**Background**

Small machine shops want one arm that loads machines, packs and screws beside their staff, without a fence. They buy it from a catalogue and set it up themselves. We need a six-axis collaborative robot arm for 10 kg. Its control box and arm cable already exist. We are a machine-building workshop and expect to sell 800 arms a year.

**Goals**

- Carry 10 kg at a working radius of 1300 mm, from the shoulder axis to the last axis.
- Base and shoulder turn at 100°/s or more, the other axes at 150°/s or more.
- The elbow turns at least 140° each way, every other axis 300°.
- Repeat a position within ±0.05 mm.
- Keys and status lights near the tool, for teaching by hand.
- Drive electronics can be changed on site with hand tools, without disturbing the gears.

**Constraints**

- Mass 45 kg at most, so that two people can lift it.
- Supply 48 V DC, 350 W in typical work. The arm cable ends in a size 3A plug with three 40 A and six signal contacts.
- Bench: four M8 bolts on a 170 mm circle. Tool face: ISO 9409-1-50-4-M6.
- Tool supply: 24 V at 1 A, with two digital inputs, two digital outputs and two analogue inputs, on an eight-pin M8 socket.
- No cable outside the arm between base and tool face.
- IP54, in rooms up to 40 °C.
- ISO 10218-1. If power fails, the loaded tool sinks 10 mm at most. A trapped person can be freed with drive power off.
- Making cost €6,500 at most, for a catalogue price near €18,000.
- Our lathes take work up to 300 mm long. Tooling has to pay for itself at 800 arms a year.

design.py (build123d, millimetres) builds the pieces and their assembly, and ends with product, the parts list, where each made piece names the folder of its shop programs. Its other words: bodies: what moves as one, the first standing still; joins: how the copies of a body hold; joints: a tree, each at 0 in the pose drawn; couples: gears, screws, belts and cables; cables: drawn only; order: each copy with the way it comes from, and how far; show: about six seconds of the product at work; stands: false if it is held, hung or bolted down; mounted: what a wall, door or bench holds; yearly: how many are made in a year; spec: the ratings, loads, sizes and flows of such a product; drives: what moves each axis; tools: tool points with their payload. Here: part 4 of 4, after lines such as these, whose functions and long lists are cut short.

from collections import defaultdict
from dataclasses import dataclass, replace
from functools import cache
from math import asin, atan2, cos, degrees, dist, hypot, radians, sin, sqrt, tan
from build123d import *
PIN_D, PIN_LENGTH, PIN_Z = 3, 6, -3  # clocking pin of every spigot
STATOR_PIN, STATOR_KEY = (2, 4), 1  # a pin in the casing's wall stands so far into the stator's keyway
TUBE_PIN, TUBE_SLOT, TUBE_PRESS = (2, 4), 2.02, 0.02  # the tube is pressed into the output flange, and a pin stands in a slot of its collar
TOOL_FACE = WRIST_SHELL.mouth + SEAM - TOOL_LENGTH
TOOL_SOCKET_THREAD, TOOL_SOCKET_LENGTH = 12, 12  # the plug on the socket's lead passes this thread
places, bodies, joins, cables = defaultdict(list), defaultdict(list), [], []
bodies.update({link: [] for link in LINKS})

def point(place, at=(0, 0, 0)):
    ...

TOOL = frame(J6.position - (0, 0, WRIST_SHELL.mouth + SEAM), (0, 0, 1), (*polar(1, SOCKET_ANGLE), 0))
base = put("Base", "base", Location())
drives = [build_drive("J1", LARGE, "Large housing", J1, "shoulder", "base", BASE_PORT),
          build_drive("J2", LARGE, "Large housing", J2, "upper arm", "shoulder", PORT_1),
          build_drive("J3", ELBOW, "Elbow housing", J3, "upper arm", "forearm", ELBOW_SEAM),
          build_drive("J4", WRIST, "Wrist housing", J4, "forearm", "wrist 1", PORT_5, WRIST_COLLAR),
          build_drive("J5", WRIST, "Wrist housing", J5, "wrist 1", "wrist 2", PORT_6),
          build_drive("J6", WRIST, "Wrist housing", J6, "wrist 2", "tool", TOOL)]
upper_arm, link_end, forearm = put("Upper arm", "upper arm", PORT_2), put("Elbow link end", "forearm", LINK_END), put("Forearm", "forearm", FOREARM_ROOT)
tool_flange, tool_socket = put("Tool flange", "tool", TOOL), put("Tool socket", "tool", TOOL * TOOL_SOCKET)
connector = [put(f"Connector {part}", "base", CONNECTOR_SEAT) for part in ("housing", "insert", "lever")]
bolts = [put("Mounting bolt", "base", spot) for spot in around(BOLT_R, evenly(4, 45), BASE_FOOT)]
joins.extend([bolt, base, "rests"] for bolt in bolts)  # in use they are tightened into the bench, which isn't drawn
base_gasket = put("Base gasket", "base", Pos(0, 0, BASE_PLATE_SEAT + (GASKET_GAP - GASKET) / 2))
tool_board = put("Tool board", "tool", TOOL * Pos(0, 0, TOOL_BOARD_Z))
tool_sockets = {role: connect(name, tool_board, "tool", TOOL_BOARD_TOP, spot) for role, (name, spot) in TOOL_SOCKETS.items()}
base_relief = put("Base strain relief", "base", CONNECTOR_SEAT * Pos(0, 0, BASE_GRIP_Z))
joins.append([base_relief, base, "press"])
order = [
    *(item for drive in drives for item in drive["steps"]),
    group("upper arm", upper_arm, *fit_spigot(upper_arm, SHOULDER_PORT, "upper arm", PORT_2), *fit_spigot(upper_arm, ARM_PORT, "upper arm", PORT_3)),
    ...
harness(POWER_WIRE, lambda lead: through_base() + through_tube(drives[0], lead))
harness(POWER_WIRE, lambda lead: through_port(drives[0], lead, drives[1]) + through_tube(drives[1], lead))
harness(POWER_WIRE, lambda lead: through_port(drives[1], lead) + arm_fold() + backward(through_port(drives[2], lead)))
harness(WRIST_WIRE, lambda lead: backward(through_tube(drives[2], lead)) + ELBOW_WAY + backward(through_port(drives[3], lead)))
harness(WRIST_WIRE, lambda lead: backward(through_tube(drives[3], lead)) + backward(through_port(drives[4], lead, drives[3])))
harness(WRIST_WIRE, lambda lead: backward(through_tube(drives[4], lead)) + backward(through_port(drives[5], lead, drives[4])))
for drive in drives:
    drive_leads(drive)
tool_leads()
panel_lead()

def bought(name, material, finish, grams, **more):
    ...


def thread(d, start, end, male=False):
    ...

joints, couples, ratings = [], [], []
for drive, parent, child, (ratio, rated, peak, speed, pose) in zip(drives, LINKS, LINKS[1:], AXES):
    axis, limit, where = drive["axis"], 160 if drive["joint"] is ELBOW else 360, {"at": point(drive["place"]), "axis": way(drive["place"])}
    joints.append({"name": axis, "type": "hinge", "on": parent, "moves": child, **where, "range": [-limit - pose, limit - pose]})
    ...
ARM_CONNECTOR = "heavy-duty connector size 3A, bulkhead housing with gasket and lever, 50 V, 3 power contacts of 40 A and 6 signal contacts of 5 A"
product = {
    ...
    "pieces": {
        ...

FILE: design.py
        "Clocking pin": {"bought": f"ISO2338 {PIN_D}x{PIN_LENGTH}"},
        "Tube pin": {"bought": "ISO2338 {}x{}".format(*TUBE_PIN)},
        "Stator pin": {"bought": "ISO2338 {}x{}".format(*STATOR_PIN)},
        "Board spacer": bought("aluminium round spacer M3 x 3, plain, outside 6", "aluminium", "plain aluminium", 0.16),
        "Light pipe": bought("light pipe for a 3 mm hole, oblong lens", "PC", "clear", 0.05),
        "Tool socket": bought("circular connector M8 A, 8 pins, panel, front mount M12 x 1, with leads, 30 V, 1.5 A", "brass", "nickel", 9,
                              threads=[thread(TOOL_SOCKET_THREAD, [0, 0, 0], [0, 0, -TOOL_SOCKET_LENGTH], male=True)]),
        "Connector housing": bought(ARM_CONNECTOR, "zinc", "dark grey paint", 38),
        "Connector insert": bought(ARM_CONNECTOR, "PC", "grey plastic", 14),
        "Connector lever": bought(ARM_CONNECTOR, "PA6-GF30", "#1e9be0 plastic", 9)},
    "bodies": dict(bodies),
    "joins": joins,
    "joints": joints,
    "couples": couples,
    "drives": ratings,
    "tools": [{"on": tool_flange, "at": point(TOOL, (0, 0, TOOL_FACE)), "payload_kg": 10}],
    # Motor rail: 48 V, 7 A typical, 30 A with J2 and J3 at rated torque and full speed, 45 A for seconds: from the control box through the base connector,
    #   then from board to board on the red and black pair. The control box fuses this rail at 30 A, slow, and takes the braking energy.
    #   The third power contact and the cable's screen earth the base. The elbow's board fuses the wrists' thinner pair at 15 A, and each board its brake at 1 A.
    # Logic and tool rail: 48 V, 0.7 A, on the grey cable. The box takes it from ahead of its contactors, backs it with a battery and fuses it at 1 A; no stop switches it off.
    #   From it each drive board makes 12 V for its gate drivers and 3.3 V for its controller and read head, and the tool board, behind a fuse of 0.75 A, 24 V 1 A for the tool.
    # Motors: the three half bridges of their joint's board, on three orange wires. A white pair leads to the thermistor in the winding.
    # Brakes: two switches in series on that board, on a blue pair; once a brake is open, the low side holds it at half its voltage.
    #   When the high side opens, a suppressor takes the coil's current at 33 V, and the springs close the brake in about 0.02 s.
    # Encoders: the twin read head, on a blue six-core lead to the controller's serial port. Its turn count tells the two turns of a joint apart.
    # Bus: the grey cable carries the logic rail, ground, CAN, two stop channels and the release line; CAN ends in the tool board's terminator.
    #   From the J6 board to the tool board it has four cores: the logic rail, ground and CAN.
    # Stop: the button makes the drives brake the arm; at standstill, or after 0.5 s, the box opens both channels and its two contactors in the motor rail.
    #   Channel 1 takes the gate drivers' supply away; channel 2 takes their enable away and opens the brake's low side; either opens its high side.
    #   Each controller reads both paths back. The box tests them before every start, and pulses them in running, which finds a short to 48 V.
    # Release: the box holds this line at 0 V. While its release button is held, the line feeds the brakes from the battery-backed rail, 48 V 0.25 A, and bridges the stop
    #   for them alone; the one joint that is chosen on the pendant or the keypad comes free, with the motor rail dead and the gate drivers off.
    # Keys and lamps: the button board, on a grey lead to the J6 board. Tool inputs and outputs: the tool board, on a grey lead to the M8 socket.
    "cables": cables,
    "order": order,
    "show": [{"move": {"J1": -50, "J2": 55, "J3": 10, "J4": 65}, "seconds": 1.6},
             {"move": {"J2": 72, "J3": 8, "J4": 80, "J6": 90}, "seconds": 0.8},
             {"move": {"J2": 35, "J3": -40, "J4": -5, "J5": 60}, "seconds": 1.1},
             {"move": {"J1": 90, "J2": 65, "J3": -5, "J4": 60, "J5": 0, "J6": -180}, "seconds": 1.7},
             {"move": {"J1": 0, "J2": 0, "J3": 0, "J4": 0, "J6": 200}, "seconds": 2.2}],
    "stands": False,
    "mounted": [base],
    "spec": {"grams": 40000, "volts": 48, "watts": 350, "ip": 54, "mates": [[tool_flange, "PCD 50"], [base, "PCD 170"]]},
}
